**Background**

Many households want one good radio for the living room, standing on a sideboard among polished furniture. Our dealers ask for a mains-powered tabletop valve radio for medium and short wave. It should feel like furniture, tune easily and be simple to service. It sells in the middle of the market, so cost matters, but not at the expense of looks. We plan 5,000 sets a year.

**Goals**

- Receive medium wave from at least 550 to 1,500 kHz, and one short-wave band. Separate stations 9 kHz apart.
- Deliver at least 2 W to the loudspeaker.
- Have a lit dial that can be read both from a chair and standing, with at least 150 mm of pointer travel.
- Tune from end to end in 6 to 12 turns of the knob. Turning on past the end must do no harm.
- Let a dealer change valves with only a screwdriver.

**Constraints**

- At most 530 mm wide, 330 mm deep and 300 mm high, over knobs and fittings but without the loose mains cord.
- At most 10.5 kg, so that one person can carry it.
- 230 V mains through an earthed plug, drawing at most 60 W.
- Dry rooms at 5 to 35 °C, with household dust, for six hours at a stretch.
- A straight pin 100 mm long, pushed through any opening, must touch nothing live.
- At least 25 mm between the two hottest valves and any part of the case.
- Knobs and shafts must stand a 0.3 N m twist against a stop.
- Valves have the standard octal base, which dealers stock. Aerial wires end in 4 mm plugs.

The maker is a medium-sized radio firm. Joinery, machining, sheet metal, plastics moulding, casting, finishing and electrical assembly are all within reach, in house or at regular suppliers, as are the usual radio components.

# The design

**Separating the stations, safely**

The 9 kHz spacing settles the circuit. A plain tuned circuit with a Q of 100 is 15 kHz wide at 1,500 kHz, so a set with two of them lets the neighbours through. At a fixed 455 kHz the same Q gives 4.6 kHz. I therefore build a superheterodyne: converter, IF valve, detector, output valve and rectifier, with two double-tuned IF transformers.

Medium wave needs a frequency ratio of 1,500/550 = 2.73, so a capacitance ratio of 7.4. A twin capacitor of 12 to 420 pF gives that as long as strays and trimmer stay under about 51 pF.

Heaters in series across the mains would save a 1.5 kg transformer, but they put the chassis on the mains, with metal shafts and aerial sockets close to it. I keep the transformer and earth the chassis. Five heaters and two dial lamps take 0.3 + 0.3 + 0.3 + 0.45 + 0.6 + 0.6 = 2.55 A, from a winding rated at 3 A.

**From a half turn to a long dial**

The capacitor turns 180°. With a knob straight on its shaft, 9 kHz would be about 1.7°, or 0.6 mm at the rim of a 43 mm knob. Nobody can set that. A cord drive gives the reduction and moves the pointer too.

Pointer travel is half the drum's circumference, so 150 mm needs a radius of at least 48 mm. I take 55 mm, which with a 0.5 mm cord gives π × 55.25 = 173.6 mm. The spindle is waisted to 5.2 mm, so the cord runs at a radius of 2.85 mm and the knob makes 173.6/(2π × 2.85) = 9.7 turns. The cord takes about two and a half turns round the waist. At the capacitor's stops it slips, which limits the load on them. A spring inside the drum keeps both ends taut.

The knob stands well ahead of the chassis. A 5 N push on its rim acts 108 mm from the middle of the spindle's 12 mm bush, which alone would carry a couple of about 45 N. A steady bar 48 mm further forward cuts the bearing loads to about 11 and 6 N. It carries the volume shaft as well.

An upright flat dial reads well from a chair and badly from above. I bend the scale to a 57 mm radius, so that it runs from the top of the set down towards the front. The pointer is a wire bent to follow it, 1.4 mm above the scale and 1.9 mm below the window. Scale, cord and pointer all ride on the chassis, so the drive can be strung and checked on the bench.

**A drum and a loudspeaker in the same space**

The drum is 120 mm over its rims and the loudspeaker's magnet reaches back past it. On the centreline they would collide. With the loudspeaker 55 mm to the left and the drum 42 mm to the right, 10 mm remains between rim and magnet. The grille is symmetrical, so the offset doesn't show. The rails leave a 99 mm opening and cover 4.5 mm of the 108 mm loudspeaker hole at top and bottom, which I accept.

**A cabinet with round corners**

A phenolic cabinet is the alternative. At 454 x 269 mm and about 20 MPa it wants a press of some 250 tonnes and a very large tool, which 5,000 sets a year hardly repay. Wood also suits the furniture beside it.

The top and sides are one 6 mm wrap with 33.5 mm corners. Bending finished 6 mm plywood there would stretch its outside by 3/30.5, nearly 10 %. Twelve loose 0.5 mm veneers, glued as they are pressed round a form, see only 0.25/27.75 = 0.9 % each. The front is solid walnut: two pillars, two shoulders, an apron and an upper rail, all routed, and joined by 8 mm dowels. The pillars are rebated to cover the shell's front edge, and a walnut lip covers it along the top. Beside the shoulders the edge stays in view, flush with them, and shows its layers. Floor, rear frame and baffle are routed from 12 mm plywood.

**The other pieces, at 5,000 a year**

The dial bezel and 15,000 knobs justify compression moulds in phenolic, with at least 1° of draft on the tall walls. Only the knob's screw hole needs a side pin. Each knob is moulded round a blind brass insert, and its grub screw bears on a flat of the shaft. The chassis, in 1.5 mm steel, is punched, folded and zinc plated. The drum is drawn from 0.6 mm steel, with a flat disc as its second cheek. Spindle, hub, bushes and pulleys are turned. Window and scale are acrylic, cut flat and bent hot in one direction only.

The small components go on one etched panel over a window in the deck. They, the tuning coils and the panel's tracks aren't in the model yet. Tag strips would need no panel tooling, but every joint would be made by hand inside the chassis. The panel is soldered on the bench, and both its sides stay within reach.

Valves, transformers, IF cans, tuning capacitor, controls, loudspeaker, lamps and fixings are bought.

**Air and fingers**

Air enters through twelve floor slots, 33 cm² in all, ahead of the chassis. It leaves through 44 slots in the card back, 78 cm² in all and only 3 mm wide. The floor is closed under the circuit. Feet of 3 mm would leave a gap of about 38 cm² round the set's edge, and a thick tablecloth would choke it. The rubber feet are therefore 12 mm tall. Even if they press a 4 mm cloth quite flat, 12 - 4 = 8 mm stays open along an edge of about 1.28 m. That is about 100 cm², three times the floor slots. The set looks less low for it.

**Putting it together**

The walnut front, floor, blocks and runners are glued first. The shell is sprung on, and lip and rear frame follow. Bezel and covered baffle go in from behind; a driver reaches the bezel's screws through holes in the floor. The chassis is built, strung, wired and aligned on the bench. It then slides in between the runners, with 1 mm of play a side, until its feet meet the pillars. Four screws hold it from below. Side shaft, knobs and back come last.

**Against the brief**

- Size: met, 477 x 291 x 281 mm over knobs and cord gland.
- Mass: met, about 9.4 kg.
- Pointer travel: met, 173.6 mm.
- Knob turns: met, 9.7.
- Turning past the end: the cord should slip at about 0.036 N m at the knob, which puts about 0.7 N m on the capacitor's stops. The estimate rests on friction; to be tested. The capacitor's maker must say what its stops bear; if that is less, the cord spring must be softer.
- Dial readable seated and standing: its tick and band marks face 38° to 76° above the horizontal, which suits both; lighting to be tested, and the view over the bezel's front edge from a low chair.
- Medium wave: met on paper if strays stay under 51 pF; to be tested, as are short wave and the 9 kHz separation.
- 2 W of sound: I expect about 3 W; to be tested.
- 60 W of mains power: about 45 W expected; to be tested.
- Earthed plug, octal valves and 4 mm aerial sockets: met.
- Valve changes: met. Six screws free the back, and the valves pull out upwards.
- 100 mm pin: met on the drawing, where the nearest high-voltage lead end above the deck is about 105 mm from a slot; to be proved on the first set.
- 0.3 N m twist: to be tested on the bought controls, with their knobs and the side shaft.
- Six hours' running: to be tested for temperature in a room at 35 °C, on a thick tablecloth too, as are a start at 5 °C and the effect of dust.
- 25 mm round the hot valves: met for wood, with over 50 mm, and for the card back, which is 28 mm from the valve bases and just under 30 mm from the glass. A shell and floor 5 mm shallower would leave the bases only 23 mm. The cord gland reaches further back than the card, so those 5 mm add nothing to the overall depth. The temperature test must show whether the card stands the heat.
- Cost: not costed; parts, labour and tools must be priced before release.

Some smaller faults stay open. The side knob's notches stand 20° off its band dots, so the dots must move round. The outermost band marks lie partly beyond the pointer's reach and must be brought within 86.8 mm of the middle. The side shaft's inner grub screw can be reached only from inside the cabinet. The polished brass is unlacquered and will dull. The 1.9 mm under the window leaves little for errors between cabinet and chassis, whose tolerances have still to be added up.

design.py (build123d, millimetres) builds the pieces and their assembly, and ends with product, the parts list, where each made piece names the folder of its shop programs. Its other words: bodies: what moves as one, the first standing still; joins: how the copies of a body hold; joints: a tree, each at 0 in the pose drawn; couples: gears, screws, belts and cables; springs: their two ends; cables: drawn only; order: each copy with the way it comes from, and how far; show: about six seconds of the product at work; set: formed after fitting; in_place: wound, tied or threaded where it sits; yearly: how many are made in a year; spec: the ratings, loads, sizes and flows of such a product. Part 1 of 2:

FILE: design.py
"""Five-valve, two-band table radio in a walnut cabinet."""

from math import asin, atan2, copysign, cos, degrees, dist, pi, radians, sin, tan

from build123d import *


# Cabinet. Pieces that share its outline share its origin: on the table, midway between the pillars' toes.
WIDTH, DEPTH, HEIGHT, FOOT_H = 454, 257, 281, 12
WALL, CORNER_R, LEAN = 6, 33.5, 1.5
LOW_X, LOW_Z, HIGH_Z = WIDTH / 2 - CORNER_R, FOOT_H + CORNER_R, HEIGHT - CORNER_R
HIGH_X = LOW_X - (HIGH_Z - LOW_Z) * tan(radians(LEAN))
BAY_X, SEAM_Y, PILLAR_Z, EDGE_R = 144, 19, 224, 3
BULGE = [(0, FOOT_H), (-7, 94), (3, 201)]
SHOULDER_Z, SHOULDER_R, LIP_Y = 268, 36, 119
TOP_Y, PILLAR_BACK, LIP_BACK = LIP_Y + 4, 37, 142
PLY, TUCK_X, REBATE, BACK_T = 12, 179, 6, 3  # floor, rear frame and back
FLOOR_Z, FRAME_Y, FRAME_X, FRAME_Z = FOOT_H + PLY, DEPTH - BACK_T, 196, 257
AIR_SLOT, AIR_SLOTS = (36, 8), [(x, 62) for x in range(-110, 111, 20)]  # ahead of the chassis, under nothing live
VENT, VENTS = (60, 3), [(x, z) for z, last in ((139, -90), (224, 170)) for x in range(-170, last + 1, 10)]  # a 100 long pin reaches nothing live
BACK_SCREWS = [(s * x, z) for s in (-1, 1) for x, z in ((208, 59), (206, 209), (100, 266))]
FEET = [(x, y) for x in (-165, 165) for y in (55, 240)]  # tall enough to keep the air's way open on a thick cloth
DOWEL_D, DOWEL_L, DOWEL_HOLE, DOWEL_Y, DOWEL_ZS = 8, 32, 17, 14, (37, 65, 190)  # fluted dowels, drawn 0.1 under size
POST_DOWELS = [(x, 28) for x in (-198, -160, 160, 198)]  # between pillars and shoulders
BLOCK, BLOCK_L, RUNNER, RUNNER_L, RUNNER_MITRE = 16, 40, 15, 197, 60
PILOT, PILOT_DEEP, CLOSE_3, CLEAR_3, CLEAR_4, EASE = 2.1, 15, 3.2, 3.4, 4.5, 0.6

# Grille
SILL_Z, LINTEL_Z, BEZEL_Z = 81, 180, 199
RAIL_END_Y, RAIL_MID_Y, RAIL_BACK = 5, -5, 23
APRON_DOWELS, RAIL_DOWELS = [z - SILL_Z for z in DOWEL_ZS[:2]], [LINTEL_Z - DOWEL_ZS[2]]
BEAD, BEAD_SUNK, SIDE_BEAD, SIDE_BOW = 2.5, 2, 1.5, 4
BAR_R, BAR_T, BAR_Y, BAR_XS, BAR_SUNK, BAR_NOTCH = 6, 0.5, 18, (-25.5, 0, 25.5), 5, 12.4
CLOTH_T, CLOTH_LAP, BAFFLE_W, BAFFLE_H = 0.5, 16, 285, 136
GRILLE_H, GRILLE_Z, BAFFLE_Y = LINTEL_Z - SILL_Z, (SILL_Z + LINTEL_Z) / 2, RAIL_BACK + CLOTH_T + PLY
BAFFLE_XS, BAFFLE_EDGE = (-115, 115), 9
BAFFLE_SCREWS = [(x, s * (GRILLE_H / 2 + BAFFLE_EDGE)) for x in BAFFLE_XS for s in (-1, 1)]
SPEAKER_X, SPEAKER_D, SPEAKER_HOLE, SPEAKER_PITCH, SPEAKER_RIM = -55, 130, 108, 86, 2
BLOCKS = [(x, RAIL_BACK) for x in (-118, -40, 40, 118)]

# Dial. Angles run about its axis, from the rear over the top.
DIAL_Y, DIAL_Z, ACRYLIC = 90, 191, 1.5
WINDOW_R, WINDOW_X, WINDOW_ARC = 63, 128, (88, 158)
SCALE_R, SCALE_ARC, TONGUE_ARC, TONGUE = 57, (88, 162), (105, 150), 5
RIM_R, RIM_ARC, PAD_W, PAD_T, PAD_SQUEEZE = 60.5, (97, 160), 8.5, 2, 0.6
MARK_W, MARK_DEEP, END_LINES, END_ARC, MID_LINE = 1, 0.5, (-99, 99), (93, 157), 109
TICKS, TICK_ARCS, BAND_ARC = 11, [(104, MID_LINE), (134, 139)], (141.5, 142)
BAND_MARKS = [(-91, -78), (-66, -55), (-38, -26), (-11, 3), (18, 22), (31, 46), (55, 60), (74, 84), (86, 96)]
CHEEK_X, CHEEK_Z, BEZEL_T, DRAFT, APERTURE, COVE_R = 123, 266, 2.5, 1, (35.5, 84), 9
EAR_X, EAR_YS, EAR_EDGE, DRIVER_HOLE = 166, (72, 108), 9, 8
EAR_SCREWS = [(s * EAR_X, y) for s in (-1, 1) for y in EAR_YS]

# Controls
KNOB_X, KNOB_Y, KNOB_Z, SIDE_KNOB = 101, -1.5, 53, (228.5, 140, 59)
KNOB_D, KNOB_L, NECK_D, NECK_L, RING_D, RING_BORE, RING_T = 43, 21, 20, 10, 36, 32.5, 1
BAND_STEP, DOT_R, DOT_D, DOT_DEEP = 30, 23, 3, 2
SHAFT_D, SHAFT_BORE, SHAFT_IN, FLAT, FLAT_L, GRUB_Z, GRUB_D, GRUB_L = 6, 6.1, 13, 2.5, 12, 5, 3, 4  # 6 mm control shaft
KNOB_WEB, BOSS_D, BOSS_L, INSERT_L, APRON_HOLE, SIDE_HOLE = 16, 13, 14, 17, 12, 18
BUSH_D, BUSH_PITCH, BUSH_L, BUSH_HEAD_D, BUSH_HEAD, BUSH_RELIEF = 10, 0.75, 9, 14, 3, (8.8, 1.2)  # M10 x 0.75 panel bush
JOURNAL_D, WAIST_D, WAIST, CLIP_D, CLIP_W = 5.95, 5.2, (8, 9.5, 12.5, 14), 5, 0.75  # DIN 6799 grooves
CLIP_T, WAVE_GAP, THRUST_T, THRUST_RING, SPINDLE_END = 0.7, 0.5, 1.6, (12, 6.4), -14
THRUST_Z = -BUSH_L - WAVE_GAP - THRUST_T
CLIP_ZS = (THRUST_Z - CLIP_T, BUSH_HEAD + CLIP_T - CLIP_W)
BAND_SHAFT, SOCKET_L = 32, 49

# Chassis and what stands on it
SHEET, CHASSIS_X, CHASSIS_FRONT, CHASSIS_REAR, CHASSIS_H, CHASSIS_FOOT = 1.5, 160, 88, 246, 58, 17.5
DECK_Z, SHAFT_L = FLOOR_Z + CHASSIS_H, CHASSIS_FRONT - KNOB_Y + SHAFT_IN
EXTENSION_L = SIDE_KNOB[0] - CHASSIS_X + SHEET - BAND_SHAFT + 2 * SHAFT_IN
CHASSIS_SCREWS, FLOOR_HOLE, COUNTERBORE = [(x, y) for x in (-169, 169) for y in (90, 215)], 6, (14, 5)
WASHER_T, FLOOR_WASHER_T, LOCK_T = 0.8, 1.6, 0.5
TENON_Z, TENON_H, TENON_PLAY, CLINCH_3 = 39, 10, 0.2, 4.2
STEADY_Y, STEADY_H, STEADY_TAB, STEADY_HOLE, STEADY_SCREWS, BEARING_HOLE = 42, 20, 20, 5, [(-149, KNOB_Z), (149, KNOB_Z)], 7.2
VALVES = [(124, 184), (82, 213), (22, 183), (-12, 210), (-50, 210)]
IF_CANS, SMOOTHING, OUTPUT, MAINS, RESISTOR = [(114, 216), (38, 214)], (-48, 166), (-32, 120), (-112, 185), (-120, 133)
LUG_D, LUG_R, RESISTOR_FEET, RESISTOR_LUG, RESISTOR_TAG = 3, 12, [(-9, -10), (9, 10)], 2, (24, 7)
MAINS_FEET, OUTPUT_FEET = [(x, y) for x in (-31, 31) for y in (-28, 28)], [(-31, 0), (31, 0)]
DECK_SCREWS = [(at[0] + x, at[1] + y) for at, feet in ((MAINS, MAINS_FEET), (OUTPUT, OUTPUT_FEET)) for x, y in feet]
SOCKET_H, CLAMP_T, CONTROL_L, WIPER, FUSE_L, LAMP_SEAT = 15, 1.5, 18, (-10, -7), 28, 7
VANES = [-z - first for first in (5, 35) for z in range(0, 21, 4)]
GANG_X, GANG_Y, GANG_W, GANG_L, GANG_H, GANG_FEET = 42, 94, 50, 62, 38, [(-16, 12), (16, 12), (0, 52)]
GROMMET_D, GROMMET_FLANGE, SLEEVE_D, SLEEVE_L = 6.5, 2.3, 4, 5
GROMMET_H, LEAD_HOLES = (SLEEVE_L - SHEET) / 2, [(-124, 114), (124, 114)]
MOUNTS, GANG_Z = [(GANG_X + x, GANG_Y + y) for x, y in GANG_FEET], DECK_Z + GROMMET_H + GANG_H
REAR_Z, GLAND_X, FUSE_X, EARTH_Y, AERIAL_XS = 49, -120, -92, 228, (100, 119)
PANEL = [(-70, 141), (10, 141), (10, 159), (71, 159), (71, 93), (156, 93), (156, 242), (-70, 242)]
PANEL_T, PANEL_R, PANEL_RIM, PANEL_LUG = 1.6, 2, 5, 12
PANEL_SCREWS = [(-65, 146), (76, 164), (76, 98), (151, 98), (151, 164), (151, 237), (20, 237), (-65, 237)]

# Pins, tags and the panel's wire pads
OCTAL, SOCKET_PINS = ([(d / 2 * cos(pi / 8 * n), d / 2 * sin(pi / 8 * n)) for n in range(1, 16, 2)] for d in (17.45, 21))  # octal base, and its board socket
IF_PINS = [(5, 5), (5, -5), (-5, 5), (-5, -5), (-11.5, 0), (11.5, 0)]
CAN_PINS = [(-5, 0), (5, 0), (0, 12.5), (-11, -6), (11, -6)]
PRIMARY, SECONDARY = [(-12, -10), (-12, 10)], [(12, y) for y in range(-14, 15, 7)]
VOLUME_TAGS, SWITCH_TAGS, TWIN_TAGS = [(11, -6), (12.5, 0), (11, 6)], [(-8, 0), (-2, -6)], (-4, 4)
BAND_TAGS = [(s * x, y) for s in (-1, 1) for x, y in ((5.5, 9.5), (9.5, 5.5), (11, 0))]  # on each side two contacts and their strapped poles
GANG_TAGS = [(y, z) for z in (-16, -46) for y in (-24, -33)]  # each section's stator and its own rotor wiper
PADS = {"supply": [(-31, 206), (-31, 212), (-47, 185), (-54, 228), (-40, 227)], "volume": [(40 + 6 * n, 187) for n in range(3)],
        "band": [(117, y + n) for y in (120, 150) for n in (-5, 0, 5)], "aerial": [(133, 227), (140, 227)],
        "gang": [(80, y) for y in (112, 107, 143, 138)], "left lamp": [(-12, 149), (-6.5, 149)], "right lamp": [(140, 199), (140, 205)],
        "output": [(-20, 181), (-13, 181)], "resistor": [(-28, 183), (-37, 183)]}
PLUGGED = [*[(at, SOCKET_PINS) for at in VALVES], *[(at, IF_PINS) for at in IF_CANS], (SMOOTHING, CAN_PINS)]
TAG_D, TAG_HOLE, TAG_L, TAG_OUT, OUTPUT_TAG, OUTPUT_LEAD, SPEAKER_TAG = 1.4, 2, 4, 6, (-14, 38), (18, 28), (-38, -24)

# Dial drive
DRUM_R, DRUM_RIM, DRUM_H, DRUM_T, DRUM_Y = 55, 60, 11, 0.6, 83
HUB_D, HUB_L, HUB_GRUB, HUB_HEAD, SPIGOT_D, SPIGOT_FLATS, SPIGOT_PLAY = 14, 19, 14.5, (10.5, 0.6), 9, 8, 0.1
POST_R, POST_H, CORD_HOLE, CORD_HOLE_Z = 15, 7, 3, 5.8
SPRING_D, SPRING_WIRE, SPRING_L, SPRING_R, EYE_R = 5, 0.6, 27, POST_R - 1.8, 2.5
CORD_D, SHIM_T, CORD_Y, CORD_Z, CORD_SHIFT = 0.5, 0.3, 78, 227, 2.2
PULLEY_X, PULLEY_R, PULLEY_D, PULLEY_W, PULLEY_BOSS = 121, 8, 19, 4, 8
PULLEY_Z, WEB_Y = CORD_Z - PULLEY_R, CHASSIS_FRONT - SHEET
PULLEY_BORE, END_PLAY, STUD_D, STUD_TAIL, STUD_HEAD, STUD_SET = 5, 0.2, 4.85, 3, (8, 1.5), (4.5, 1.5)
PULLEY_L = WEB_Y - END_PLAY - CORD_Y + PULLEY_W / 2
PULLEY_GROOVE, STUD_L = (PULLEY_L - PULLEY_W + 1, PULLEY_L - 1), PULLEY_L + 2 * END_PLAY
BRACKET_X, WEB_W, BRACKET_SCREWS, LAMP = 135, 23, [(s * PULLEY_X, z) for s in (-1, 1) for z in (43, 71)], (50, 193)
ROD_D, ROD_HOLE, ROD_X, ROD_Y, ROD_ZS, ROD_THREAD = 3, 3.3, 138, 70, (219, 231), 10
CARRIAGE_L, CARRIAGE_H, CARRIAGE_T, CARRIAGE_Y, CARRIAGE_Z, CLAMP_Z = 24, 22, 0.8, CORD_Y - CORD_D / 2, sum(ROD_ZS) / 2, CORD_Z - 3.5
POINTER_X, POINTER_D, POINTER_R, POINTER_OFF = 36, 1.2, 59, 6.5
TRAVEL, WAIST_R, SCALE_X = pi * (DRUM_R + CORD_D / 2), (WAIST_D + CORD_D) / 2, BRACKET_X - SHEET - PAD_T + PAD_SQUEEZE
TICK_XS = [TRAVEL * (n / (TICKS - 1) - 0.5) for n in range(TICKS)]

CUT, KEEP = Mode.SUBTRACT, Mode.INTERSECT
FRONT, REAR, RIGHT, DOWN = (90, 0, 0), (-90, 0, 0), (0, 90, 0), (0, 180, 0)


def polar(r, angle):
    return r * cos(radians(angle)), r * sin(radians(angle))


def spot(place, *local):
    return tuple((place * Pos(*local)).position)


def across(y):
    """The upright plane at y, facing the front."""
    return Plane.XZ.offset(-y)


def rounded(*corners):
    """A polygon; a corner's third number is its radius."""
    with BuildSketch() as sketch:
        with BuildLine():
            Polyline(*[c[:2] for c in corners], close=True)
        make_face()
        for x, y, r in (c for c in corners if len(c) == 3):
            fillet(sketch.vertices().sort_by_distance((x, y, 0))[0], r)
    return sketch.sketch


def folded(t, *middle):
    """The section of a sheet folded along this middle line, with an inner radius of one thickness."""
    with BuildSketch() as sketch:
        with BuildLine():
            FilletPolyline(*middle, radius=1.5 * t)
        trace(line_width=t)
    return sketch.sketch


def curved(r, t, arc):
    """The section of a sheet bent to the outer radius r."""
    with BuildSketch() as sketch:
        with BuildLine():
            CenterArc((0, 0), r - t / 2, arc[0], arc[1] - arc[0])
        trace(line_width=t)
    return sketch.sketch


def prism(section, plane, start, end, mode=Mode.ADD):
    extrude(plane.offset(start) * section, end - start, dir=plane.z_dir, mode=mode)


def turned(*corners):
    revolve(Plane.XZ * rounded(*corners), Axis.Z)


def rounds(d, start, end, spots=((0, 0),), plane=Plane.XY, mode=Mode.ADD):
    with Locations(plane.offset((start + end) / 2)), Locations(*spots):
        Cylinder(d / 2, abs(end - start), mode=mode)


def holes(d, start, end, spots=((0, 0),), plane=Plane.XY):
    rounds(d, start, end, spots, plane, CUT)


def slab(w, h, start, end, spots=((0, 0),), plane=Plane.XY, mode=Mode.ADD):
    with Locations(plane.offset((start + end) / 2)), Locations(*spots):
        Box(w, h, abs(end - start), mode=mode)


def shaft_flat(end):
    slab(SHAFT_D, SHAFT_D, end - FLAT_L, end, [(FLAT + SHAFT_D / 2, 0)], mode=CUT)


def outline(inset=0):
    """The cabinet seen from the front."""
    with BuildSketch() as sketch:
        Polygon((-LOW_X, LOW_Z), (LOW_X, LOW_Z), (HIGH_X, HIGH_Z), (-HIGH_X, HIGH_Z), align=None)
        offset(amount=CORNER_R - inset)
    return sketch.sketch


def bow(inset=0):
    """The rails seen from above."""
    with BuildSketch() as sketch:
        with BuildLine():
            front = ThreePointArc((-BAY_X, RAIL_END_Y + inset), (0, RAIL_MID_Y + inset), (BAY_X, RAIL_END_Y + inset))
            Polyline(front @ 1, (BAY_X, RAIL_BACK), (-BAY_X, RAIL_BACK), front @ 0)
        make_face()
    return sketch.sketch


def band_dots():
    return [(SIDE_KNOB[1] + y, SIDE_KNOB[2] + z) for y, z in (polar(DOT_R, 90), polar(DOT_R, 90 - BAND_STEP))]


def make_shell():  # top and sides in one laminated wrap, thin enough to bend round its corners
    with BuildPart() as shell:
        prism(outline(), Plane.XZ, -DEPTH, -SEAM_Y)
        prism(outline(WALL), Plane.XZ, -DEPTH, -SEAM_Y, CUT)
        slab(2 * TUCK_X, 2 * DEPTH, 0, FLOOR_Z, mode=CUT)
        side = rounded((SEAM_Y, 0), (DEPTH, 0), (DEPTH, HEIGHT), (TOP_Y, HEIGHT), (TOP_Y, SHOULDER_Z), (SEAM_Y, SHOULDER_Z, SHOULDER_R))
        prism(side, Plane.YZ, -WIDTH, WIDTH, KEEP)
        holes(SIDE_HOLE, LOW_X, WIDTH, [SIDE_KNOB[1:]], Plane.YZ)
        holes(DOT_D, WIDTH / 2 - DOT_DEEP, WIDTH, band_dots(), Plane.YZ)
    return shell.part


def pillar_profile():
    with BuildSketch() as sketch:
        with BuildLine():
            belly = ThreePointArc(*BULGE)
            crown = TangentArc(belly @ 1, (SEAM_Y, PILLAR_Z), tangent=belly % 1)
            Polyline(crown @ 1, (PILLAR_BACK, PILLAR_Z), (PILLAR_BACK, FOOT_H), belly @ 0)
        make_face()
    return sketch.sketch


def make_pillar(side):
    with BuildPart() as pillar:
        prism(pillar_profile(), Plane.YZ, side * BAY_X, side * WIDTH)
        prism(outline(), Plane.XZ, -DEPTH, DEPTH, KEEP)
        fillet([e for e in pillar.edges() if e.center().Y < SEAM_Y and abs(e.center().X) > LOW_X and abs((e % 0.5).Y) < 0.9], EDGE_R)
        with BuildSketch(across(SEAM_Y)):  # rebate for the shell
            add(outline(-1))
            add(outline(WALL), mode=CUT)
        extrude(amount=-DEPTH, mode=CUT)
        holes(DOWEL_D, 0, side * (BAY_X + DOWEL_HOLE), [(DOWEL_Y, z) for z in DOWEL_ZS], Plane.YZ)
        holes(DOWEL_D, PILLAR_Z - DOWEL_HOLE, PILLAR_Z, POST_DOWELS)
    return pillar.part


def shoulder_profile():
    foot = BEZEL_Z + BEZEL_T
    return rounded((SEAM_Y, PILLAR_Z), (PILLAR_BACK + 12, PILLAR_Z, 11), (PILLAR_BACK + 12, foot), (LIP_BACK, foot),
                   (LIP_BACK, SHOULDER_Z), (SEAM_Y, SHOULDER_Z, SHOULDER_R))


def make_shoulder(side):
    with BuildPart() as shoulder:
        prism(shoulder_profile(), Plane.YZ, side * BAY_X, side * WIDTH)
        prism(outline(WALL), Plane.XZ, -DEPTH, 0, KEEP)
        holes(PILOT, BEZEL_Z, BEZEL_Z + BEZEL_T + PILOT_DEEP, EAR_SCREWS)
        holes(DOWEL_D, PILLAR_Z, PILLAR_Z + DOWEL_HOLE, POST_DOWELS)
    return shoulder.part


def make_lip():
    """Its tongue is housed between the shoulders and the shell."""
    with BuildPart() as lip:
        prism(outline(), Plane.XZ, -TOP_Y, -LIP_Y)
        prism(outline(WALL), Plane.XZ, -LIP_BACK, -TOP_Y)
        split(bisect_by=Plane.XY.offset(SHOULDER_Z))
    return lip.part


def make_floor():
    with BuildPart() as floor:
        half = [(BAY_X - 2, RAIL_BACK - REBATE), (BAY_X - 2, PILLAR_BACK + 2, 5), (LOW_X, PILLAR_BACK + 2), (LOW_X, DEPTH)]
        prism(rounded(*half, *[(-x, *rest) for x, *rest in half[::-1]]), Plane.XY, 0, PLY)
        slab(2 * (LOW_X - TUCK_X), 2 * DEPTH, 0, WALL, [(-LOW_X, 0), (LOW_X, 0)], mode=CUT)
        with BuildSketch(), Locations(*AIR_SLOTS):
            SlotOverall(*AIR_SLOT, rotation=90)
        extrude(amount=PLY, mode=CUT)
        holes(FLOOR_HOLE, 0, PLY, CHASSIS_SCREWS)
        holes(COUNTERBORE[0], 0, COUNTERBORE[1], CHASSIS_SCREWS)
        holes(DRIVER_HOLE, 0, PLY, EAR_SCREWS)  # a driver's way to the bezel's screws, shut by the chassis's feet
    return floor.part


def make_rail(height=BEZEL_Z - LINTEL_Z, dowels=RAIL_DOWELS):
    """A bowed rail; the face toward the grille is z = 0."""
    with BuildPart() as rail:
        prism(bow(), Plane.XY, -height, 0)
        fillet(rail.edges().filter_by(GeomType.CIRCLE).sort_by(Axis.Z)[0], EDGE_R)
        slab(WIDTH, DEPTH, -BEAD, 0, mode=CUT)
        prism(bow(BEAD_SUNK), Plane.XY, -BEAD, 0)
        with BuildSketch(), Locations(*[(x, RAIL_BACK) for x in BAR_XS]):
            SlotCenterToCenter(2 * (RAIL_BACK - BAR_Y), BAR_NOTCH, rotation=90)
        extrude(amount=-BAR_SUNK, mode=CUT)
        for s in (-1, 1):
            holes(DOWEL_D, s * (BAY_X - DOWEL_HOLE), s * BAY_X, [(DOWEL_Y, z) for z in dowels], Plane.YZ)
        holes(PILOT, 0, PILOT_DEEP, [(x, -BAFFLE_EDGE) for x in BAFFLE_XS], across(RAIL_BACK))
    return rail.part


def make_apron():
    with BuildPart() as apron:
        add(make_rail(SILL_Z - FOOT_H, APRON_DOWELS))
        slab(WIDTH, 2 * REBATE, -SILL_Z, FLOOR_Z - SILL_Z, [(0, RAIL_BACK)], mode=CUT)
        holes(APRON_HOLE, -DEPTH, DEPTH, [(s * KNOB_X, KNOB_Z - SILL_Z) for s in (-1, 1)], Plane.XZ)
    return apron.part


def make_rear_frame():
    with BuildPart() as frame:
        with BuildSketch():
            add(outline(WALL))
            Rectangle(WIDTH, 2 * FLOOR_Z, mode=CUT)
            RectangleRounded(2 * FRAME_X, 2 * FRAME_Z, 15, mode=CUT)
        extrude(amount=PLY)
        holes(PILOT, 0, PLY, BACK_SCREWS)
    return frame.part


def make_back():
    with BuildPart() as back:
        with BuildSketch():
            add(outline(WALL + 0.5))
            Rectangle(WIDTH, 2 * FLOOR_Z + 1, mode=CUT)
            with Locations(*VENTS):
                SlotOverall(*VENT, rotation=90, mode=CUT)
            with Locations(((GLAND_X + FUSE_X) / 2, FLOOR_Z)):
                RectangleRounded(54, 76, 8, mode=CUT)
            with Locations((sum(AERIAL_XS) / 2, REAR_Z)):
                SlotOverall(40, 20, mode=CUT)
        extrude(amount=BACK_T)
        holes(CLEAR_3, 0, BACK_T, BACK_SCREWS)
    return back.part


def make_glue_block():
    with BuildPart() as block:
        prism(rounded((0, 0), (BLOCK, 0), (0, BLOCK)), Plane.YZ, -BLOCK_L / 2, BLOCK_L / 2)
    return block.part


def make_runner():
    """It guides a foot of the chassis up to the pillar; the mitre leads the foot in."""
    half, lead_in = RUNNER / 2, RUNNER / 2 * tan(radians(RUNNER_MITRE))
    with BuildPart() as runner:
        prism(rounded((0, -half), (RUNNER_L - lead_in, -half), (RUNNER_L + lead_in, half), (0, half)), Plane.XY, -half, half)
    return runner.part


def speaker_screws(x=0):
    return [(x + a * SPEAKER_PITCH / 2, b * SPEAKER_PITCH / 2) for a in (-1, 1) for b in (-1, 1)]

def make_baffle():
    with BuildPart() as baffle:
        slab(BAFFLE_W, BAFFLE_H, 0, PLY)
        holes(SPEAKER_HOLE, 0, PLY, [(SPEAKER_X, 0)])
        holes(PILOT, 0, PLY, speaker_screws(SPEAKER_X))
        holes(CLEAR_3, 0, PLY, BAFFLE_SCREWS)
    return baffle.part

def make_cloth():
    x, front, rear = BAFFLE_W / 2 + CLOTH_T, PLY + CLOTH_T / 2, -CLOTH_T / 2
    with BuildPart() as cloth:
        wrap = folded(CLOTH_T, (CLOTH_LAP - x, rear), (-x, rear), (-x, front), (x, front), (x, rear), (x - CLOTH_LAP, rear))
        prism(wrap, Plane.XZ, -BAFFLE_H / 2, BAFFLE_H / 2)
        holes(CLEAR_4, 0, 2 * PLY, BAFFLE_SCREWS)
    return cloth.part


def make_bar():
    r, leg = BAR_R - BAR_T / 2, RAIL_BACK - BAR_Y
    with BuildPart() as bar:
        with BuildSketch():
            with BuildLine():
                Line((-r, leg), (-r, 0))
                CenterArc((0, 0), r, 180, 180)
                Line((r, 0), (r, leg))
            trace(line_width=BAR_T)
        extrude(amount=GRILLE_H / 2 + BAR_SUNK - EASE, both=True)
    return bar.part


def bead_path(length, rise):
    return Edge.make_three_point_arc((-length / 2, 0), (0, -rise), (length / 2, 0))


def make_bead(size, length, rise):
    path = bead_path(length, rise)
    with BuildPart() as bead:
        with BuildSketch(Plane(path @ 0, x_dir=(0, 0, 1), z_dir=path % 0)):
            Rectangle(size, size)
        sweep(path=path)
    return bead.part


LONG_BEAD, SHORT_BEAD = (BEAD, 2 * BAY_X - EASE, RAIL_END_Y - RAIL_MID_Y), (SIDE_BEAD, GRILLE_H - EASE, SIDE_BOW)


def bezel_body(wall):
    """The bezel's outside, or with a wall the room under it; both run on past its foot and its rear."""
    low, rear, crown = BEZEL_Z - 10, LIP_Y + 30, WINDOW_R + BEZEL_T
    lean = (HEIGHT - BEZEL_Z) * tan(radians(DRAFT))
    inner, outer = CHEEK_X + wall, BAY_X - EASE - wall
    with BuildPart() as body:
        with BuildSketch(Plane.YZ):  # cheeks
            add(rounded((6.5, low), (8, 218, 13), (22.5, 224, 1), (23.5, CHEEK_Z, 34), (rear, CHEEK_Z), (rear, low)))
            offset(amount=-wall)
        extrude(amount=BAY_X, both=True)
        prism(rounded((-inner, low), (inner, low), (inner + 2 * lean, HEIGHT), (-inner - 2 * lean, HEIGHT)), Plane.XZ, -DEPTH, 0, CUT)
        if not wall:
            fillet([e for e in body.edges() if CHEEK_X < abs(e.center().X) < CHEEK_X + 3 and e.center().Z > low + 1 and e.center().Y < LIP_Y], EDGE_R)
        with BuildSketch(Plane.YZ):  # nose, window seat and top band
            add(rounded((10.5, low), (11.5, 212, 12), (40, 227), (DIAL_Y, 227), (DIAL_Y, DIAL_Z + crown), (rear, DIAL_Z + crown), (rear, low)))
            with Locations((DIAL_Y, DIAL_Z)):
                Circle(crown)
            offset(amount=-wall)
            if not wall:
                with Locations((sum(APERTURE) / 2, DIAL_Z)):
                    Rectangle(APERTURE[1] - APERTURE[0], HEIGHT, mode=CUT)
        extrude(amount=BAY_X, both=True)
        prism(rounded((-outer, BEZEL_Z), (outer, BEZEL_Z), (outer - lean, HEIGHT), (lean - outer, HEIGHT)), Plane.XZ, -DEPTH, 0, KEEP)
    return body.part


def make_bezel():
    with BuildPart() as bezel:
        add(bezel_body(0))
        band, top = DIAL_Z + WINDOW_R + BEZEL_T, SHOULDER_Z - EASE
        wall = rounded((DIAL_Y, DIAL_Z), (DEPTH, DIAL_Z), (DEPTH, top), (LIP_Y - 1.5, top), (LIP_Y - 2, band, COVE_R), (DIAL_Y, band))
        prism(wall, Plane.YZ, BEZEL_T - BAY_X, BAY_X - BEZEL_T)
        prism(rounded((0, BEZEL_Z), (LIP_Y + 2.5, BEZEL_Z), (LIP_Y + 1, HEIGHT), (0, HEIGHT)), Plane.YZ, -BAY_X, BAY_X, KEEP)
        with BuildSketch(Plane.XY.offset(BEZEL_Z)), Locations((0, sum(EAR_YS) / 2)):  # fixing ears
            RectangleRounded(2 * (EAR_X + EAR_EDGE), EAR_YS[1] - EAR_YS[0] + 2 * EAR_EDGE, 4)
        extrude(amount=BEZEL_T)
        add(bezel_body(BEZEL_T), mode=CUT)
        holes(CLEAR_3, BEZEL_Z, BEZEL_Z + BEZEL_T, EAR_SCREWS)
        holes(2.4, -CHEEK_X, CHEEK_X, [(20.5, 217.5)], Plane.YZ)  # groove along the nose
    return bezel.part


def make_window():
    with BuildPart() as window:
        prism(curved(WINDOW_R, ACRYLIC, WINDOW_ARC), Plane.YZ, -WINDOW_X, WINDOW_X)
    return window.part


def engrave(xs, arc):
    """A stroke of the engraving cutter, between two places along the scale and two angles."""
    half = degrees(MARK_W / 2 / SCALE_R)
    prism(curved(SCALE_R + MARK_DEEP, 2 * MARK_DEEP, (arc[0] - half, arc[1] + half)), Plane.YZ, xs[0] - MARK_W / 2, xs[1] + MARK_W / 2, CUT)


def make_scale():
    with BuildPart() as dial:
        prism(curved(SCALE_R, ACRYLIC, SCALE_ARC), Plane.YZ, -SCALE_X, SCALE_X)
        prism(curved(SCALE_R, ACRYLIC, TONGUE_ARC), Plane.YZ, -SCALE_X - TONGUE, SCALE_X + TONGUE)
        engrave(END_LINES, (MID_LINE, MID_LINE))
        for x in END_LINES:
            engrave((x, x), END_ARC)
        for xs in BAND_MARKS:
            engrave(xs, BAND_ARC)
        for x in TICK_XS:
            for arc in TICK_ARCS:
                engrave((x, x), arc)
    return dial.part


def make_scale_pad():
    """Sponge rubber, stuck to a bracket: its slit grips the scale's tongue, and the scale's end beds into it."""
    with BuildPart() as pad:
        prism(curved(RIM_R, PAD_W, RIM_ARC), Plane.YZ, -PAD_T / 2, PAD_T / 2)
        prism(curved(SCALE_R, ACRYLIC, TONGUE_ARC), Plane.YZ, -PAD_T, PAD_T, CUT)
    return pad.part


def make_knob():
    r, neck, seat = KNOB_D / 2, NECK_D / 2, KNOB_L - RING_T / 2
    with BuildPart() as knob:
        turned((0, 0), (neck - 0.4, 0), (neck, KNOB_WEB), (r - 4.2, KNOB_WEB, 2), (r - 4, NECK_L), (r, NECK_L), (r - 0.3, KNOB_L, 2),
               (RING_D / 2 + 0.2, KNOB_L), (RING_D / 2 + 0.2, seat), (15.8, seat), (15, seat - 1.5), (14, seat - 1.5), (13, KNOB_L, 2), (0, KNOB_L))
        with Locations((0, 0, (NECK_L + KNOB_L) / 2)), PolarLocations(r + 1, 4):  # finger notches
            Cone(2.6, 2.9, KNOB_L - NECK_L, mode=CUT)
        holes(BOSS_D, 0, INSERT_L)
        holes(CLEAR_3, 0, r, [(0, GRUB_Z)], Plane.YZ)
    return knob.part


def make_ring(d, bore, t):
    with BuildPart() as ring:
        rounds(d, 0, t)
        holes(bore, 0, t)
    return ring.part


def make_knob_bush():  # blind, so that no resin gets in
    with BuildPart() as bush:
        rounds(BOSS_D, 0, INSERT_L)
        holes(SHAFT_BORE, 0, BOSS_L)
        holes(GRUB_D, 0, BOSS_D, [(0, GRUB_Z)], Plane.YZ)
    return bush.part


def make_spindle():
    """The waist's sloping flanks slide the cord's turns back to its middle."""
    with BuildPart() as spindle:
        r, journal, waist = SHAFT_D / 2, JOURNAL_D / 2, WAIST_D / 2
        turned((0, SPINDLE_END), (journal - 0.5, SPINDLE_END), (journal, SPINDLE_END + 0.5),
               *zip((journal, waist, waist, r), WAIST), (r, SHAFT_L - 0.5), (r - 0.5, SHAFT_L), (0, SHAFT_L))
        for z in CLIP_ZS:
            holes(SHAFT_D, z, z + CLIP_W)
            rounds(CLIP_D, z, z + CLIP_W)
        shaft_flat(SHAFT_L)
    return spindle.part


def make_spindle_bush():
    bore, r, head, relief, neck = SHAFT_D / 2, BUSH_D / 2, BUSH_HEAD_D / 2, BUSH_RELIEF[0] / 2, -BUSH_RELIEF[1]
    with BuildPart() as bush:
        turned((bore, -BUSH_L), (relief, -BUSH_L), (r, r - relief - BUSH_L), (r, neck), (relief, neck), (relief, 0),
               (head, 0), (head, BUSH_HEAD), (bore, BUSH_HEAD))
    return bush.part


def make_extension():
    r, socket = SHAFT_D / 2, BOSS_D / 2
    with BuildPart() as extension:
        turned((0, 0), (socket - 1, 0), (socket, 1), (socket, SOCKET_L), (r, SOCKET_L), (r, EXTENSION_L - 0.5), (r - 0.5, EXTENSION_L), (0, EXTENSION_L))
        holes(SHAFT_BORE, 0, BOSS_L)
        holes(GRUB_D, 0, BOSS_D, [(0, GRUB_Z)], Plane.YZ)
        shaft_flat(EXTENSION_L)
    return extension.part


def deck_window():
    """The opening under the wiring panel, with a lug for each of its screws."""
    with BuildSketch() as sketch:
        Polygon(*PANEL, align=None)
        offset(amount=-PANEL_RIM, kind=Kind.INTERSECTION)
        with Locations(*PANEL_SCREWS):
            Rectangle(PANEL_LUG, PANEL_LUG, mode=CUT)
        fillet(sketch.vertices(), PANEL_R)
    return sketch.sketch


def make_chassis():
    """The sides run forward to carry the steady bar and to stop against the pillars; tenons in them keep the front wall square."""
    t, foot, shafts, tenon = SHEET, CHASSIS_X + CHASSIS_FOOT, KNOB_Z - DECK_Z, TENON_Z - DECK_Z
    x, front, rear, top, low = CHASSIS_X - t / 2, CHASSIS_FRONT + t / 2, CHASSIS_REAR - t / 2, -t / 2, t / 2 - CHASSIS_H
    tab, root, under, over = STEADY_Y + 1.5 * t, STEADY_Y + 5 * t, shafts - STEADY_H / 2, shafts + STEADY_H / 2
    with BuildPart() as chassis:
        prism(folded(t, (-foot, low), (-x, low), (-x, top), (x, top), (x, low), (foot, low)), Plane.XZ, 3 - rear, -PILLAR_BACK)
        prism(rounded((0, under - 3), (root, under - 3), (root, over), (front + 3, over, 2), (front + 3, t), (0, t)), Plane.YZ, -foot, foot, CUT)
        for s in (-1, 1):
            prism(folded(t, (s * x, root), (s * x, tab), (s * (CHASSIS_X - STEADY_TAB), tab)), Plane.XY, under, over)
        slab(t + TENON_PLAY, TENON_H + 2, -foot, foot, [(front, tenon)], Plane.YZ, CUT)
        prism(folded(t, (front, low), (front, top), (rear, top), (rear, low)), Plane.YZ, 3 - x, x - 3)
        slab(t, TENON_H, -CHASSIS_X - 1, CHASSIS_X + 1, [(front, tenon)], Plane.YZ)
        prism(deck_window(), Plane.XY, -t, 0, CUT)
        for d, spots in ((46, [MAINS]), (CLEAR_3, [spot(HT_RESISTOR, *at)[:2] for at in RESISTOR_FEET]),
                         (CLEAR_4, DECK_SCREWS), (GROMMET_D, MOUNTS), (CLINCH_3, PANEL_SCREWS)):
            holes(d, -t, 0, spots)
        holes(5.4, -CHASSIS_H, 0, CHASSIS_SCREWS)
        for d, spots, wall in ((BUSH_D + 0.2, [(-KNOB_X, KNOB_Z), (KNOB_X, KNOB_Z)], across(front)), (CLEAR_4, BRACKET_SCREWS, across(front)),
                               (12.2, [(GLAND_X, REAR_Z), (FUSE_X, REAR_Z)], across(rear)), (CLEAR_4, [(EARTH_Y, REAR_Z)], Plane.YZ.offset(-x)),
                               (BUSH_D + 0.2, [(at, REAR_Z) for at in AERIAL_XS], across(rear)), (BUSH_D + 0.2, [SIDE_KNOB[1:]], Plane.YZ.offset(x)),
                               (CLEAR_3, [spot(VOLUME, LUG_R, 0, 0)[::2]], across(front)), (CLEAR_3, [spot(BAND, LUG_R, 0, 0)[1:]], Plane.YZ.offset(x)),
                               (CLINCH_3, STEADY_SCREWS, across(tab))):
            holes(d, -t, t, [(u, z - DECK_Z) for u, z in spots], wall)
    return chassis.part


def make_steady_bar():
    """The front shafts' second bearings. It finds its place on the shafts, and is then screwed tight through its wide holes."""
    with BuildPart() as bar:
        with BuildSketch():
            RectangleRounded(2 * (CHASSIS_X - 2 * SHEET), STEADY_H, 3)
        extrude(amount=-SHEET)
        holes(BEARING_HOLE, -SHEET, 0, [(-KNOB_X, 0), (KNOB_X, 0)])
        holes(STEADY_HOLE, -SHEET, 0, [(x, 0) for x, _ in STEADY_SCREWS])
    return bar.part


def make_bracket(side):
    x, y, foot = side * (BRACKET_X - SHEET / 2), WEB_Y + SHEET / 2, BRACKET_SCREWS[0][1] - 8
    with BuildPart() as bracket:
        prism(folded(SHEET, (side * (BRACKET_X - WEB_W), y), (x, y), (x, 0)), Plane.XY, foot, HEIGHT)
        with BuildSketch(Plane.YZ):
            with BuildLine():
                rim = CenterArc((DIAL_Y, DIAL_Z), RIM_R, RIM_ARC[0], RIM_ARC[1] - RIM_ARC[0])
                Polyline(rim @ 1, (LAMP[0] - 8, LAMP[1] - 8), (y - 12, LAMP[1] - 24), (y - 12, foot), (DIAL_Y, foot),
                         (DIAL_Y, CORD_Z + 8), ((rim @ 0).X, CORD_Z + 8), rim @ 0)
            make_face()
            with Locations((DIAL_Y, DIAL_Z)):
                add(curved(SCALE_R + 0.25, ACRYLIC + 0.5, (TONGUE_ARC[0] - 0.4, TONGUE_ARC[1] + 0.4)), mode=CUT)
        extrude(amount=WIDTH, both=True, mode=KEEP)
        holes(CLOSE_3, -WIDTH, WIDTH, [LAMP, *[(ROD_Y, z) for z in ROD_ZS]], Plane.YZ)
        holes(CLEAR_4, -SHEET, SHEET, BRACKET_SCREWS, across(y))
        holes(GROMMET_D, -SHEET, SHEET, LEAD_HOLES, across(y))
        holes(STUD_TAIL + 0.1, -SHEET, SHEET, [(side * PULLEY_X, PULLEY_Z)], across(y))
    return bracket.part


def drum_section(t, r=DRUM_RIM):
    """The drum's outside, or with its thickness t its inside, filled to the mouth."""
    rim = DRUM_H - DRUM_T + t
    return rounded((0, t), (DRUM_R - t, t, 2.6 - t), (DRUM_R - t, rim, 2.4 + t), (r, rim), (r, 2 * DRUM_H), (0, 2 * DRUM_H))


def spigot(play=0):
    """The hub's spigot; its two flats key the drum."""
    with BuildSketch() as sketch:
        Circle((SPIGOT_D + play) / 2)
        Rectangle(SPIGOT_FLATS + play, HUB_D, mode=KEEP)
    return sketch.sketch


def make_drum():
    with BuildPart() as drum:
        with BuildSketch(Plane.XZ):
            add(drum_section(0))
            add(drum_section(DRUM_T), mode=CUT)
        revolve()
        prism(spigot(SPIGOT_PLAY), Plane.XY, 0, DRUM_T, CUT)
        holes(CLOSE_3, 0, DRUM_T, [(POST_R, 0)])
        holes(CORD_HOLE, 0, DRUM_R + 1, [(0, CORD_HOLE_Z)], Plane.YZ)
    return drum.part


def make_drum_cheek():
    with BuildPart() as cheek:
        rounds(2 * DRUM_RIM, 0, DRUM_T)
        prism(spigot(SPIGOT_PLAY), Plane.XY, 0, DRUM_T, CUT)
        holes(CLOSE_3, 0, DRUM_T, [(POST_R, 0)])
    return cheek.part


def make_hub(proud=0):
    """As staked, or before that with its spigot standing so much proud."""
    with BuildPart() as hub:
        rounds(HUB_D, 2 * DRUM_T, HUB_L)
        prism(spigot(), Plane.XY, -proud, 2 * DRUM_T)
        if not proud:
            rounds(HUB_HEAD[0], -HUB_HEAD[1], 0)
        holes(SHAFT_BORE, -HUB_L, HUB_L)
        holes(GRUB_D, 0, HUB_D, [(0, HUB_GRUB)], Plane.YZ)
    return hub.part


def make_pulley():
    with BuildPart() as pulley:
        rounds(PULLEY_BOSS, 0, PULLEY_L)
        rounds(PULLEY_D, PULLEY_L - PULLEY_W, PULLEY_L)
        holes(PULLEY_D, *PULLEY_GROOVE)
        rounds(2 * PULLEY_R - CORD_D, *PULLEY_GROOVE)
        holes(PULLEY_BORE, 0, PULLEY_L)
    return pulley.part


def make_stud(head=STUD_SET):
    with BuildPart() as stud:
        rounds(STUD_HEAD[0], STUD_L, STUD_L + STUD_HEAD[1])
        rounds(STUD_D, 0, STUD_L)
        rounds(STUD_TAIL, -SHEET, 0)
        rounds(head[0], -SHEET - head[1], -SHEET)
    return stud.part


def make_rod(d, length):
    with BuildPart() as rod:
        Cylinder(d / 2, length)
    return rod.part


def make_carriage():
    x, front = (CARRIAGE_L - CARRIAGE_T) / 2, ROD_Y - CARRIAGE_Y - 4.5
    with BuildPart() as carriage:
        prism(folded(CARRIAGE_T, (-x, front), (-x, -CARRIAGE_T / 2), (x, -CARRIAGE_T / 2), (x, front)), Plane.XY, -CARRIAGE_H / 2, CARRIAGE_H / 2)
        fillet(carriage.edges().filter_by(Axis.X).group_by(Axis.Y)[0], 3)
        lower, upper = ((ROD_Y - CARRIAGE_Y, z - CARRIAGE_Z) for z in ROD_ZS)
        holes(ROD_HOLE, -CARRIAGE_L, CARRIAGE_L, [lower], Plane.YZ)
        with BuildSketch(Plane.YZ), Locations(upper):  # a slot, so that the rods' spacing can't bind it
            SlotCenterToCenter(1.2, ROD_HOLE, rotation=90)
        extrude(amount=CARRIAGE_L, both=True, mode=CUT)
        holes(CLOSE_3, 0, CARRIAGE_T, [(0, CLAMP_Z - CARRIAGE_Z)], Plane.XZ)
    return carriage.part


def pointer_path():
    """From the carriage round the scale's rear edge and down its face."""
    leg, under = CARRIAGE_Y - CARRIAGE_T - POINTER_D / 2 - DIAL_Y, SCALE_R - 7
    with BuildLine(Plane.YZ) as path:
        FilletPolyline((leg, ROD_ZS[0] - DIAL_Z), (leg, under), (7, under), (7, POINTER_R), (0, POINTER_R), radius=2.5)
        CenterArc((0, 0), POINTER_R, 90, 65)
    return path.wire()


def make_pointer():
    path = pointer_path()
    with BuildPart() as pointer:
        with BuildSketch(Plane(path @ 0, z_dir=path % 0)):
            Circle(POINTER_D / 2)
        sweep(path=path)
    return pointer.part

def make_cord():
    """Over both pulleys, two and a half turns round the spindle, and the other way round the drum."""
    wheels = [(PULLEY_X, PULLEY_Z, -PULLEY_R, 0, 0, 0), (KNOB_X, KNOB_Z, -WAIST_R, -3, 0, CORD_SHIFT),
              (GANG_X, GANG_Z, TRAVEL / pi, 1, CORD_SHIFT, 0), (-PULLEY_X, PULLEY_Z, -PULLEY_R, 0, 0, 0)]
    headings = [atan2(b[1] - a[1], b[0] - a[0]) - asin((b[2] - a[2]) / dist(a[:2], b[:2])) for a, b in zip(wheels, wheels[1:] + wheels)]
    with BuildPart() as cord:
        with BuildLine() as path:
            end = (-PULLEY_X, CORD_Z)
            for n, (x, y, r, turns, z0, z1) in enumerate(wheels):
                on, off = headings[n - 1], headings[n] + 2 * pi * turns
                halves = int(abs(off - on) / pi)
                stations = [(on + copysign(k * pi, r), z0 + (z1 - z0) * k / max(halves, 1)) for k in range(halves + 1)]
                points = [(x + r * sin(a), y - r * cos(a), z) for a, z in [*stations, (off, z1)]]
                edge = Line(end, points[0])
                for end in points[1:]:
                    edge = TangentArc(edge @ 1, end, tangent=edge % 1)
        for edge in path.edges():
            with BuildSketch(Plane(edge @ 0, z_dir=edge % 0)):
                Circle(CORD_D / 2)
            sweep(path=edge)
    return cord.part

def make_cord_ends():
    """Both ends of the cord, led in from their turns on the drum and knotted to an eye round the spring's hook."""
    eye, rim = SPRING_L - (SPRING_WIRE + CORD_D) / 2 + EYE_R, DRUM_R + CORD_D / 2 - SPRING_R
    with BuildPart() as ends:
        with Locations(Location((0, 0, eye), RIGHT)):
            Torus(EYE_R, CORD_D / 2)
        with Locations((0, 0, eye + EYE_R)):
            Sphere(2 * CORD_D)
        for s in (-1, 1):
            with BuildLine(Plane.XZ) as path:
                FilletPolyline((s * CORD_D, eye + EYE_R), (s * (CORD_HOLE - CORD_D) / 2, rim), (s * 5, rim - 0.2), radius=0.3)
            with BuildSketch(Plane(path.wire() @ 0, z_dir=path.wire() % 0)):
                Circle(CORD_D / 2)
            sweep()
    return ends.part


def panel_outline():
    return rounded(*[(x, y, PANEL_R) for x, y in PANEL])


def make_panel():
    """It carries the sockets and cans, and lies over the deck's window, where both its sides can be reached."""
    with BuildPart() as panel:
        prism(panel_outline(), Plane.XY, 0, PANEL_T)
        holes(CLOSE_3, 0, PANEL_T, PANEL_SCREWS)
        holes(TAG_HOLE, 0, PANEL_T, [(x + u, y + v) for (x, y), pins in PLUGGED for u, v in pins])
    return panel.part


# Bought units

def make_valve(base_h, d, height):  # octal base, without the key on its spigot
    with BuildPart() as valve:
        turned((0, 0), (16, 0), (16, base_h), (d / 2, base_h), (d / 2, height, base_h / 2), (0, height))
        rounds(2.36, -11, 0, OCTAL)
        rounds(7.9, -13.5, 0)
    return valve.part


def make_socket():
    with BuildPart() as socket:
        rounds(28, 0, SOCKET_H)
        rounds(TAG_D, -TAG_L, 0, SOCKET_PINS)
        holes(2.36, SOCKET_H - 11.5, SOCKET_H, OCTAL)
        holes(8.2, 0, SOCKET_H)
    return socket.part


def make_smoothing_can():
    with BuildPart() as can:
        turned((0, 0), (15, 0), (15, 45, 2), (0, 45))
        rounds(TAG_D, -TAG_L, 0, CAN_PINS)
    return can.part


def make_if_can():
    with BuildPart() as can:
        slab(25, 25, 0, 50)
        fillet(can.edges().filter_by(Axis.Z), 3)
        rounds(TAG_D, -TAG_L, 0, IF_PINS)
        holes(5, 46, 50, [(-6, 0), (6, 0)])
    return can.part


def make_clad_resistor():
    with BuildPart() as resistor:
        slab(27, 28, 0, RESISTOR_LUG)
        slab(27, 13, 0, 14)
        rounds(2, -RESISTOR_TAG[0], RESISTOR_TAG[0], [(0, RESISTOR_TAG[1])], Plane.YZ)
        holes(CLOSE_3, 0, RESISTOR_LUG, RESISTOR_FEET)
    return resistor.part


def make_mains_transformer():
    with BuildPart() as transformer:
        slab(78, 68, 0, CLAMP_T)
        slab(78, 32, 0, 67)
        prism(rounded((-32, 10), (32, 10), (32, 56, 10), (-32, 56, 10)), Plane.YZ, -25, 25)
        holes(CLEAR_4, 0, CLAMP_T, MAINS_FEET)
        rounds(2, -TAG_OUT, 0, PRIMARY + SECONDARY)
    return transformer.part


def make_output_transformer():
    with BuildPart() as transformer:
        slab(72, 18, 0, CLAMP_T)
        slab(50, 18, 0, 42)
        slab(30, 2 * OUTPUT_LEAD[0], 9, 33)
        holes(CLEAR_4, 0, CLAMP_T, OUTPUT_FEET)
        rounds(2, 33, OUTPUT_TAG[1], [(x, OUTPUT_TAG[0]) for x in TWIN_TAGS])
    return transformer.part


def make_speaker():
    r, mouth = SPEAKER_D / 2, SPEAKER_HOLE / 2
    with BuildPart() as speaker:
        turned((mouth, 0), (r, 0), (r, -SPEAKER_RIM), (mouth, -SPEAKER_RIM), (22, -30), (27, -30), (27, -52, 2), (0, -52), (0, -22), (8, -23), (14, -29), (18, -29))
        holes(CLEAR_3, -SPEAKER_RIM, 0, speaker_screws())
        rounds(2, SPEAKER_TAG[1], -14, [(x, SPEAKER_TAG[0]) for x in TWIN_TAGS])
    return speaker.part


def make_gang():
    with BuildPart() as gang:
        slab(GANG_W, 7, -GANG_L, 0, [(0, 3.5 - GANG_H)])
        for z in (0, 1 - GANG_L / 2, 2 - GANG_L):
            slab(GANG_W, GANG_H + 8, z - 2, z, [(0, 4 - GANG_H / 2)])
        for z in VANES:
            slab(GANG_W - 2, 27, z - 2.8, z - 2, [(0, -18.5)])
        rounds(2, 0, GANG_W / 2 + 3, GANG_TAGS, Plane.YZ)
        holes(SHAFT_BORE, -GANG_L, 0)
        holes(3, GANG_H - 6, GANG_H, [(x, -y) for x, y in GANG_FEET], Plane.XZ)
    return gang.part


def make_shaft(start, end):
    with BuildPart() as shaft:
        rounds(SHAFT_D, start, end)
        shaft_flat(end)
    return shaft.part


def make_rotor():
    with BuildPart() as rotor:
        for z in VANES:
            rounds(GANG_W - 6, z - 0.8, z)
        split(bisect_by=Plane((0, 0, 0), z_dir=polar(1, 90 + 180 * POINTER_X / TRAVEL)))
        add(make_shaft(-GANG_L, GANG_Y - DRUM_Y + HUB_L))
    return rotor.part


def make_control(tags):
    with BuildPart() as control:
        rounds(28, -CONTROL_L, 0)
        rounds(BUSH_D, 0, BUSH_L)
        rounds(LUG_D, 0, 2, [(LUG_R, 0)])
        holes(SHAFT_BORE, WIPER[0], BUSH_L)
        holes(BUSH_HEAD_D + 1, WIPER[0] - 0.1, WIPER[1] + 0.1)
        rounds(2, -CONTROL_L - TAG_OUT, -CONTROL_L, tags)
    return control.part


def make_control_shaft(end):
    with BuildPart() as shaft:
        add(make_shaft(WIPER[0], end))
        rounds(BUSH_HEAD_D, *WIPER)
    return shaft.part


def make_panel_part(d, length, tags):
    """A fuse holder or aerial socket."""
    with BuildPart() as part:
        rounds(d + 3, 0, 5)
        rounds(d, -length, 0)
        rounds(2, -length - TAG_OUT, -length, tags)
        holes(4, 4 if tags[1:] else -7, 5)
    return part.part


def make_grommet():
    with BuildPart() as grommet:
        rounds(9.5, 0, GROMMET_FLANGE)
        rounds(GROMMET_D, -SHEET, 0)
        rounds(9.5, -SHEET - GROMMET_FLANGE, -SHEET)
        holes(SLEEVE_D, -SLEEVE_L, SLEEVE_L)
    return grommet.part


def make_clip_bearing():  # without the slanting slit that lets it spring into its hole
    with BuildPart() as bearing:
        rounds(11, 0, 0.6)
        rounds(BEARING_HOLE, -SHEET, 0)
        rounds(7.8, -SHEET - 0.6, -SHEET)
        holes(SHAFT_BORE, -2 * SHEET, SHEET)
    return bearing.part


def make_earth_tag():
    with BuildPart() as tag:
        add(make_ring(8, 4.3, 0.5))
        slab(3, 9, 0, 0.5, [(0, 7.5)])
    return tag.part


def make_lamp_holder():
    with BuildPart() as holder:
        rounds(12.5, 0, LAMP_SEAT + 10)
        holes(9.5, LAMP_SEAT, LAMP_SEAT + 10)  # E10
        holes(3, 0, LAMP_SEAT - 1)
        rounds(1.5, 5.5, TAG_OUT + 2, [(0, LAMP_SEAT + z) for z in TWIN_TAGS], Plane.XZ)
    return holder.part


def make_plug():  # CEE 7/4, without its side earth contacts
    with BuildPart() as plug:
        turned((0, 0), (6, 0), (10, 18), (18, 24), (18, 42), (0, 42))
        rounds(4.8, 42, 61, [(0, -9.5), (0, 9.5)])
    return plug.part


def make_round(*corners):
    with BuildPart() as part:
        turned(*corners)
    return part.part


def make_screw(d, length):
    return make_round((0, -length), (d / 2, -length), (d / 2, 0), (0.95 * d, 0), (0.95 * d, 0.8 * d, 0.4 * d), (0, 0.8 * d))


def make_nut(d, flats, height):
    with BuildPart() as nut:
        with BuildSketch():
            RegularPolygon(flats / 2, 6, major_radius=False)
        extrude(amount=height)
        holes(d, 0, height)
    return nut.part


def on_deck(spot, z=0, turn=(0, 0, 0)):
    return Location((*spot, DECK_Z + z), turn)


def on_side(z=0, inward=True):
    """On the earth screw's axis, so far in from the chassis's left side."""
    return Location((z - CHASSIS_X, EARTH_Y, REAR_Z), (0, 90 if inward else -90, 180))


def on_rear(x, z=0, turn=REAR):
    return Location((x, CHASSIS_REAR + z, REAR_Z), turn)


def grub(z):
    return Location((FLAT + GRUB_L, 0, z), RIGHT)


VOLUME = Location((-KNOB_X, CHASSIS_FRONT + SHEET, KNOB_Z), (90, 0, -45))
TUNING = Location((KNOB_X, CHASSIS_FRONT, KNOB_Z), (90, 0, -135))
BAND = Location((CHASSIS_X - SHEET, *SIDE_KNOB[1:]), (0, 90, 110))
EXTENSION = BAND * Pos(Z=BAND_SHAFT - SHAFT_IN)
KNOBS = [VOLUME * Pos(Z=SHEET + SHAFT_L - SHAFT_IN), TUNING * Pos(Z=SHAFT_L - SHAFT_IN), EXTENSION * Pos(Z=EXTENSION_L - SHAFT_IN)]
BAFFLE, SPEAKER = (Location((x, BAFFLE_Y, GRILLE_Z), FRONT) for x in (0, SPEAKER_X))
GANG, DRUM = Location((GANG_X, GANG_Y, GANG_Z), FRONT), Location((GANG_X, DRUM_Y, GANG_Z), (90, 0, -90))
SPRING = DRUM * Location((SPRING_R, 0, DRUM_T + CORD_HOLE_Z), (0, 90, 90))
STEADY, HT_RESISTOR = Location((0, STEADY_Y, KNOB_Z), FRONT), on_deck(RESISTOR, -SHEET, DOWN)
PULLEYS = [Location((s * PULLEY_X, WEB_Y, PULLEY_Z), FRONT) for s in (-1, 1)]
LAMPS = [Location((s * (BRACKET_X - SHEET), *LAMP), (90, -90 * s, 0)) for s in (-1, 1)]
DIAL, CARRIAGE, PLUG = Pos(0, DIAL_Y, DIAL_Z), Pos(POINTER_X - POINTER_OFF, CARRIAGE_Y, CARRIAGE_Z), Location((20, DEPTH + 50, 18), RIGHT)
CLAMP = CARRIAGE * Location((0, 0, CLAMP_Z - CARRIAGE_Z), REAR)  # a washer, tight on a shim, pinches the cord under its rim
BOLTED = [*[(on_deck(at), CLAMP_T) for at in DECK_SCREWS], *[(Location((x, CHASSIS_FRONT, z), FRONT), SHEET) for x, z in BRACKET_SCREWS]]

if __name__ == "__main__":
    m3_nut, m3_washer, short_m3, long_m3 = make_nut(3, 5.5, 2.4), make_ring(9, CLOSE_3, WASHER_T), make_screw(3, 6), make_screw(3, 10)
    knob, socket, bush_nut, wood_screw, m4_screw = make_knob(), make_socket(), make_nut(BUSH_D, 16, 5), make_screw(2.9, 13), make_screw(4, 8)
    metal_valve, glass_valve = make_valve(7, 25.5, 52), make_valve(20, 28.5, 70)
    dowel, lock_washer = make_rod(DOWEL_D - 0.1, DOWEL_L), make_ring(8, 4.3, LOCK_T)
    m3_clinch = make_round((1.5, -0.9), (CLINCH_3 / 2, -0.9), (CLINCH_3 / 2, 0), (3.15, 0), (3.15, 1.5), (1.5, 1.5))
    lamp = make_round((0, 0), (4.75, 0), (4.75, 12), (5.5, 14), (5.5, 24, 5), (0, 24))
    assembly = Compound(children=[
        Location() * make_shell(),  # Shell-1
        Location() * make_pillar(-1),  # Left pillar-1
        Location() * make_pillar(1),  # Right pillar-1
        Location() * make_shoulder(-1),  # Left shoulder-1
        Location() * make_shoulder(1),  # Right shoulder-1
        Location() * make_lip(),  # Lip-1
        Pos(Z=FOOT_H) * make_floor(),  # Floor-1
        Pos(Z=SILL_Z) * make_apron(),  # Apron-1
        Location((0, 0, LINTEL_Z), DOWN) * make_rail(),  # Upper rail-1
        *[Location((s * BAY_X, DOWEL_Y, z), RIGHT) * dowel for s in (-1, 1) for z in DOWEL_ZS],  # Dowel
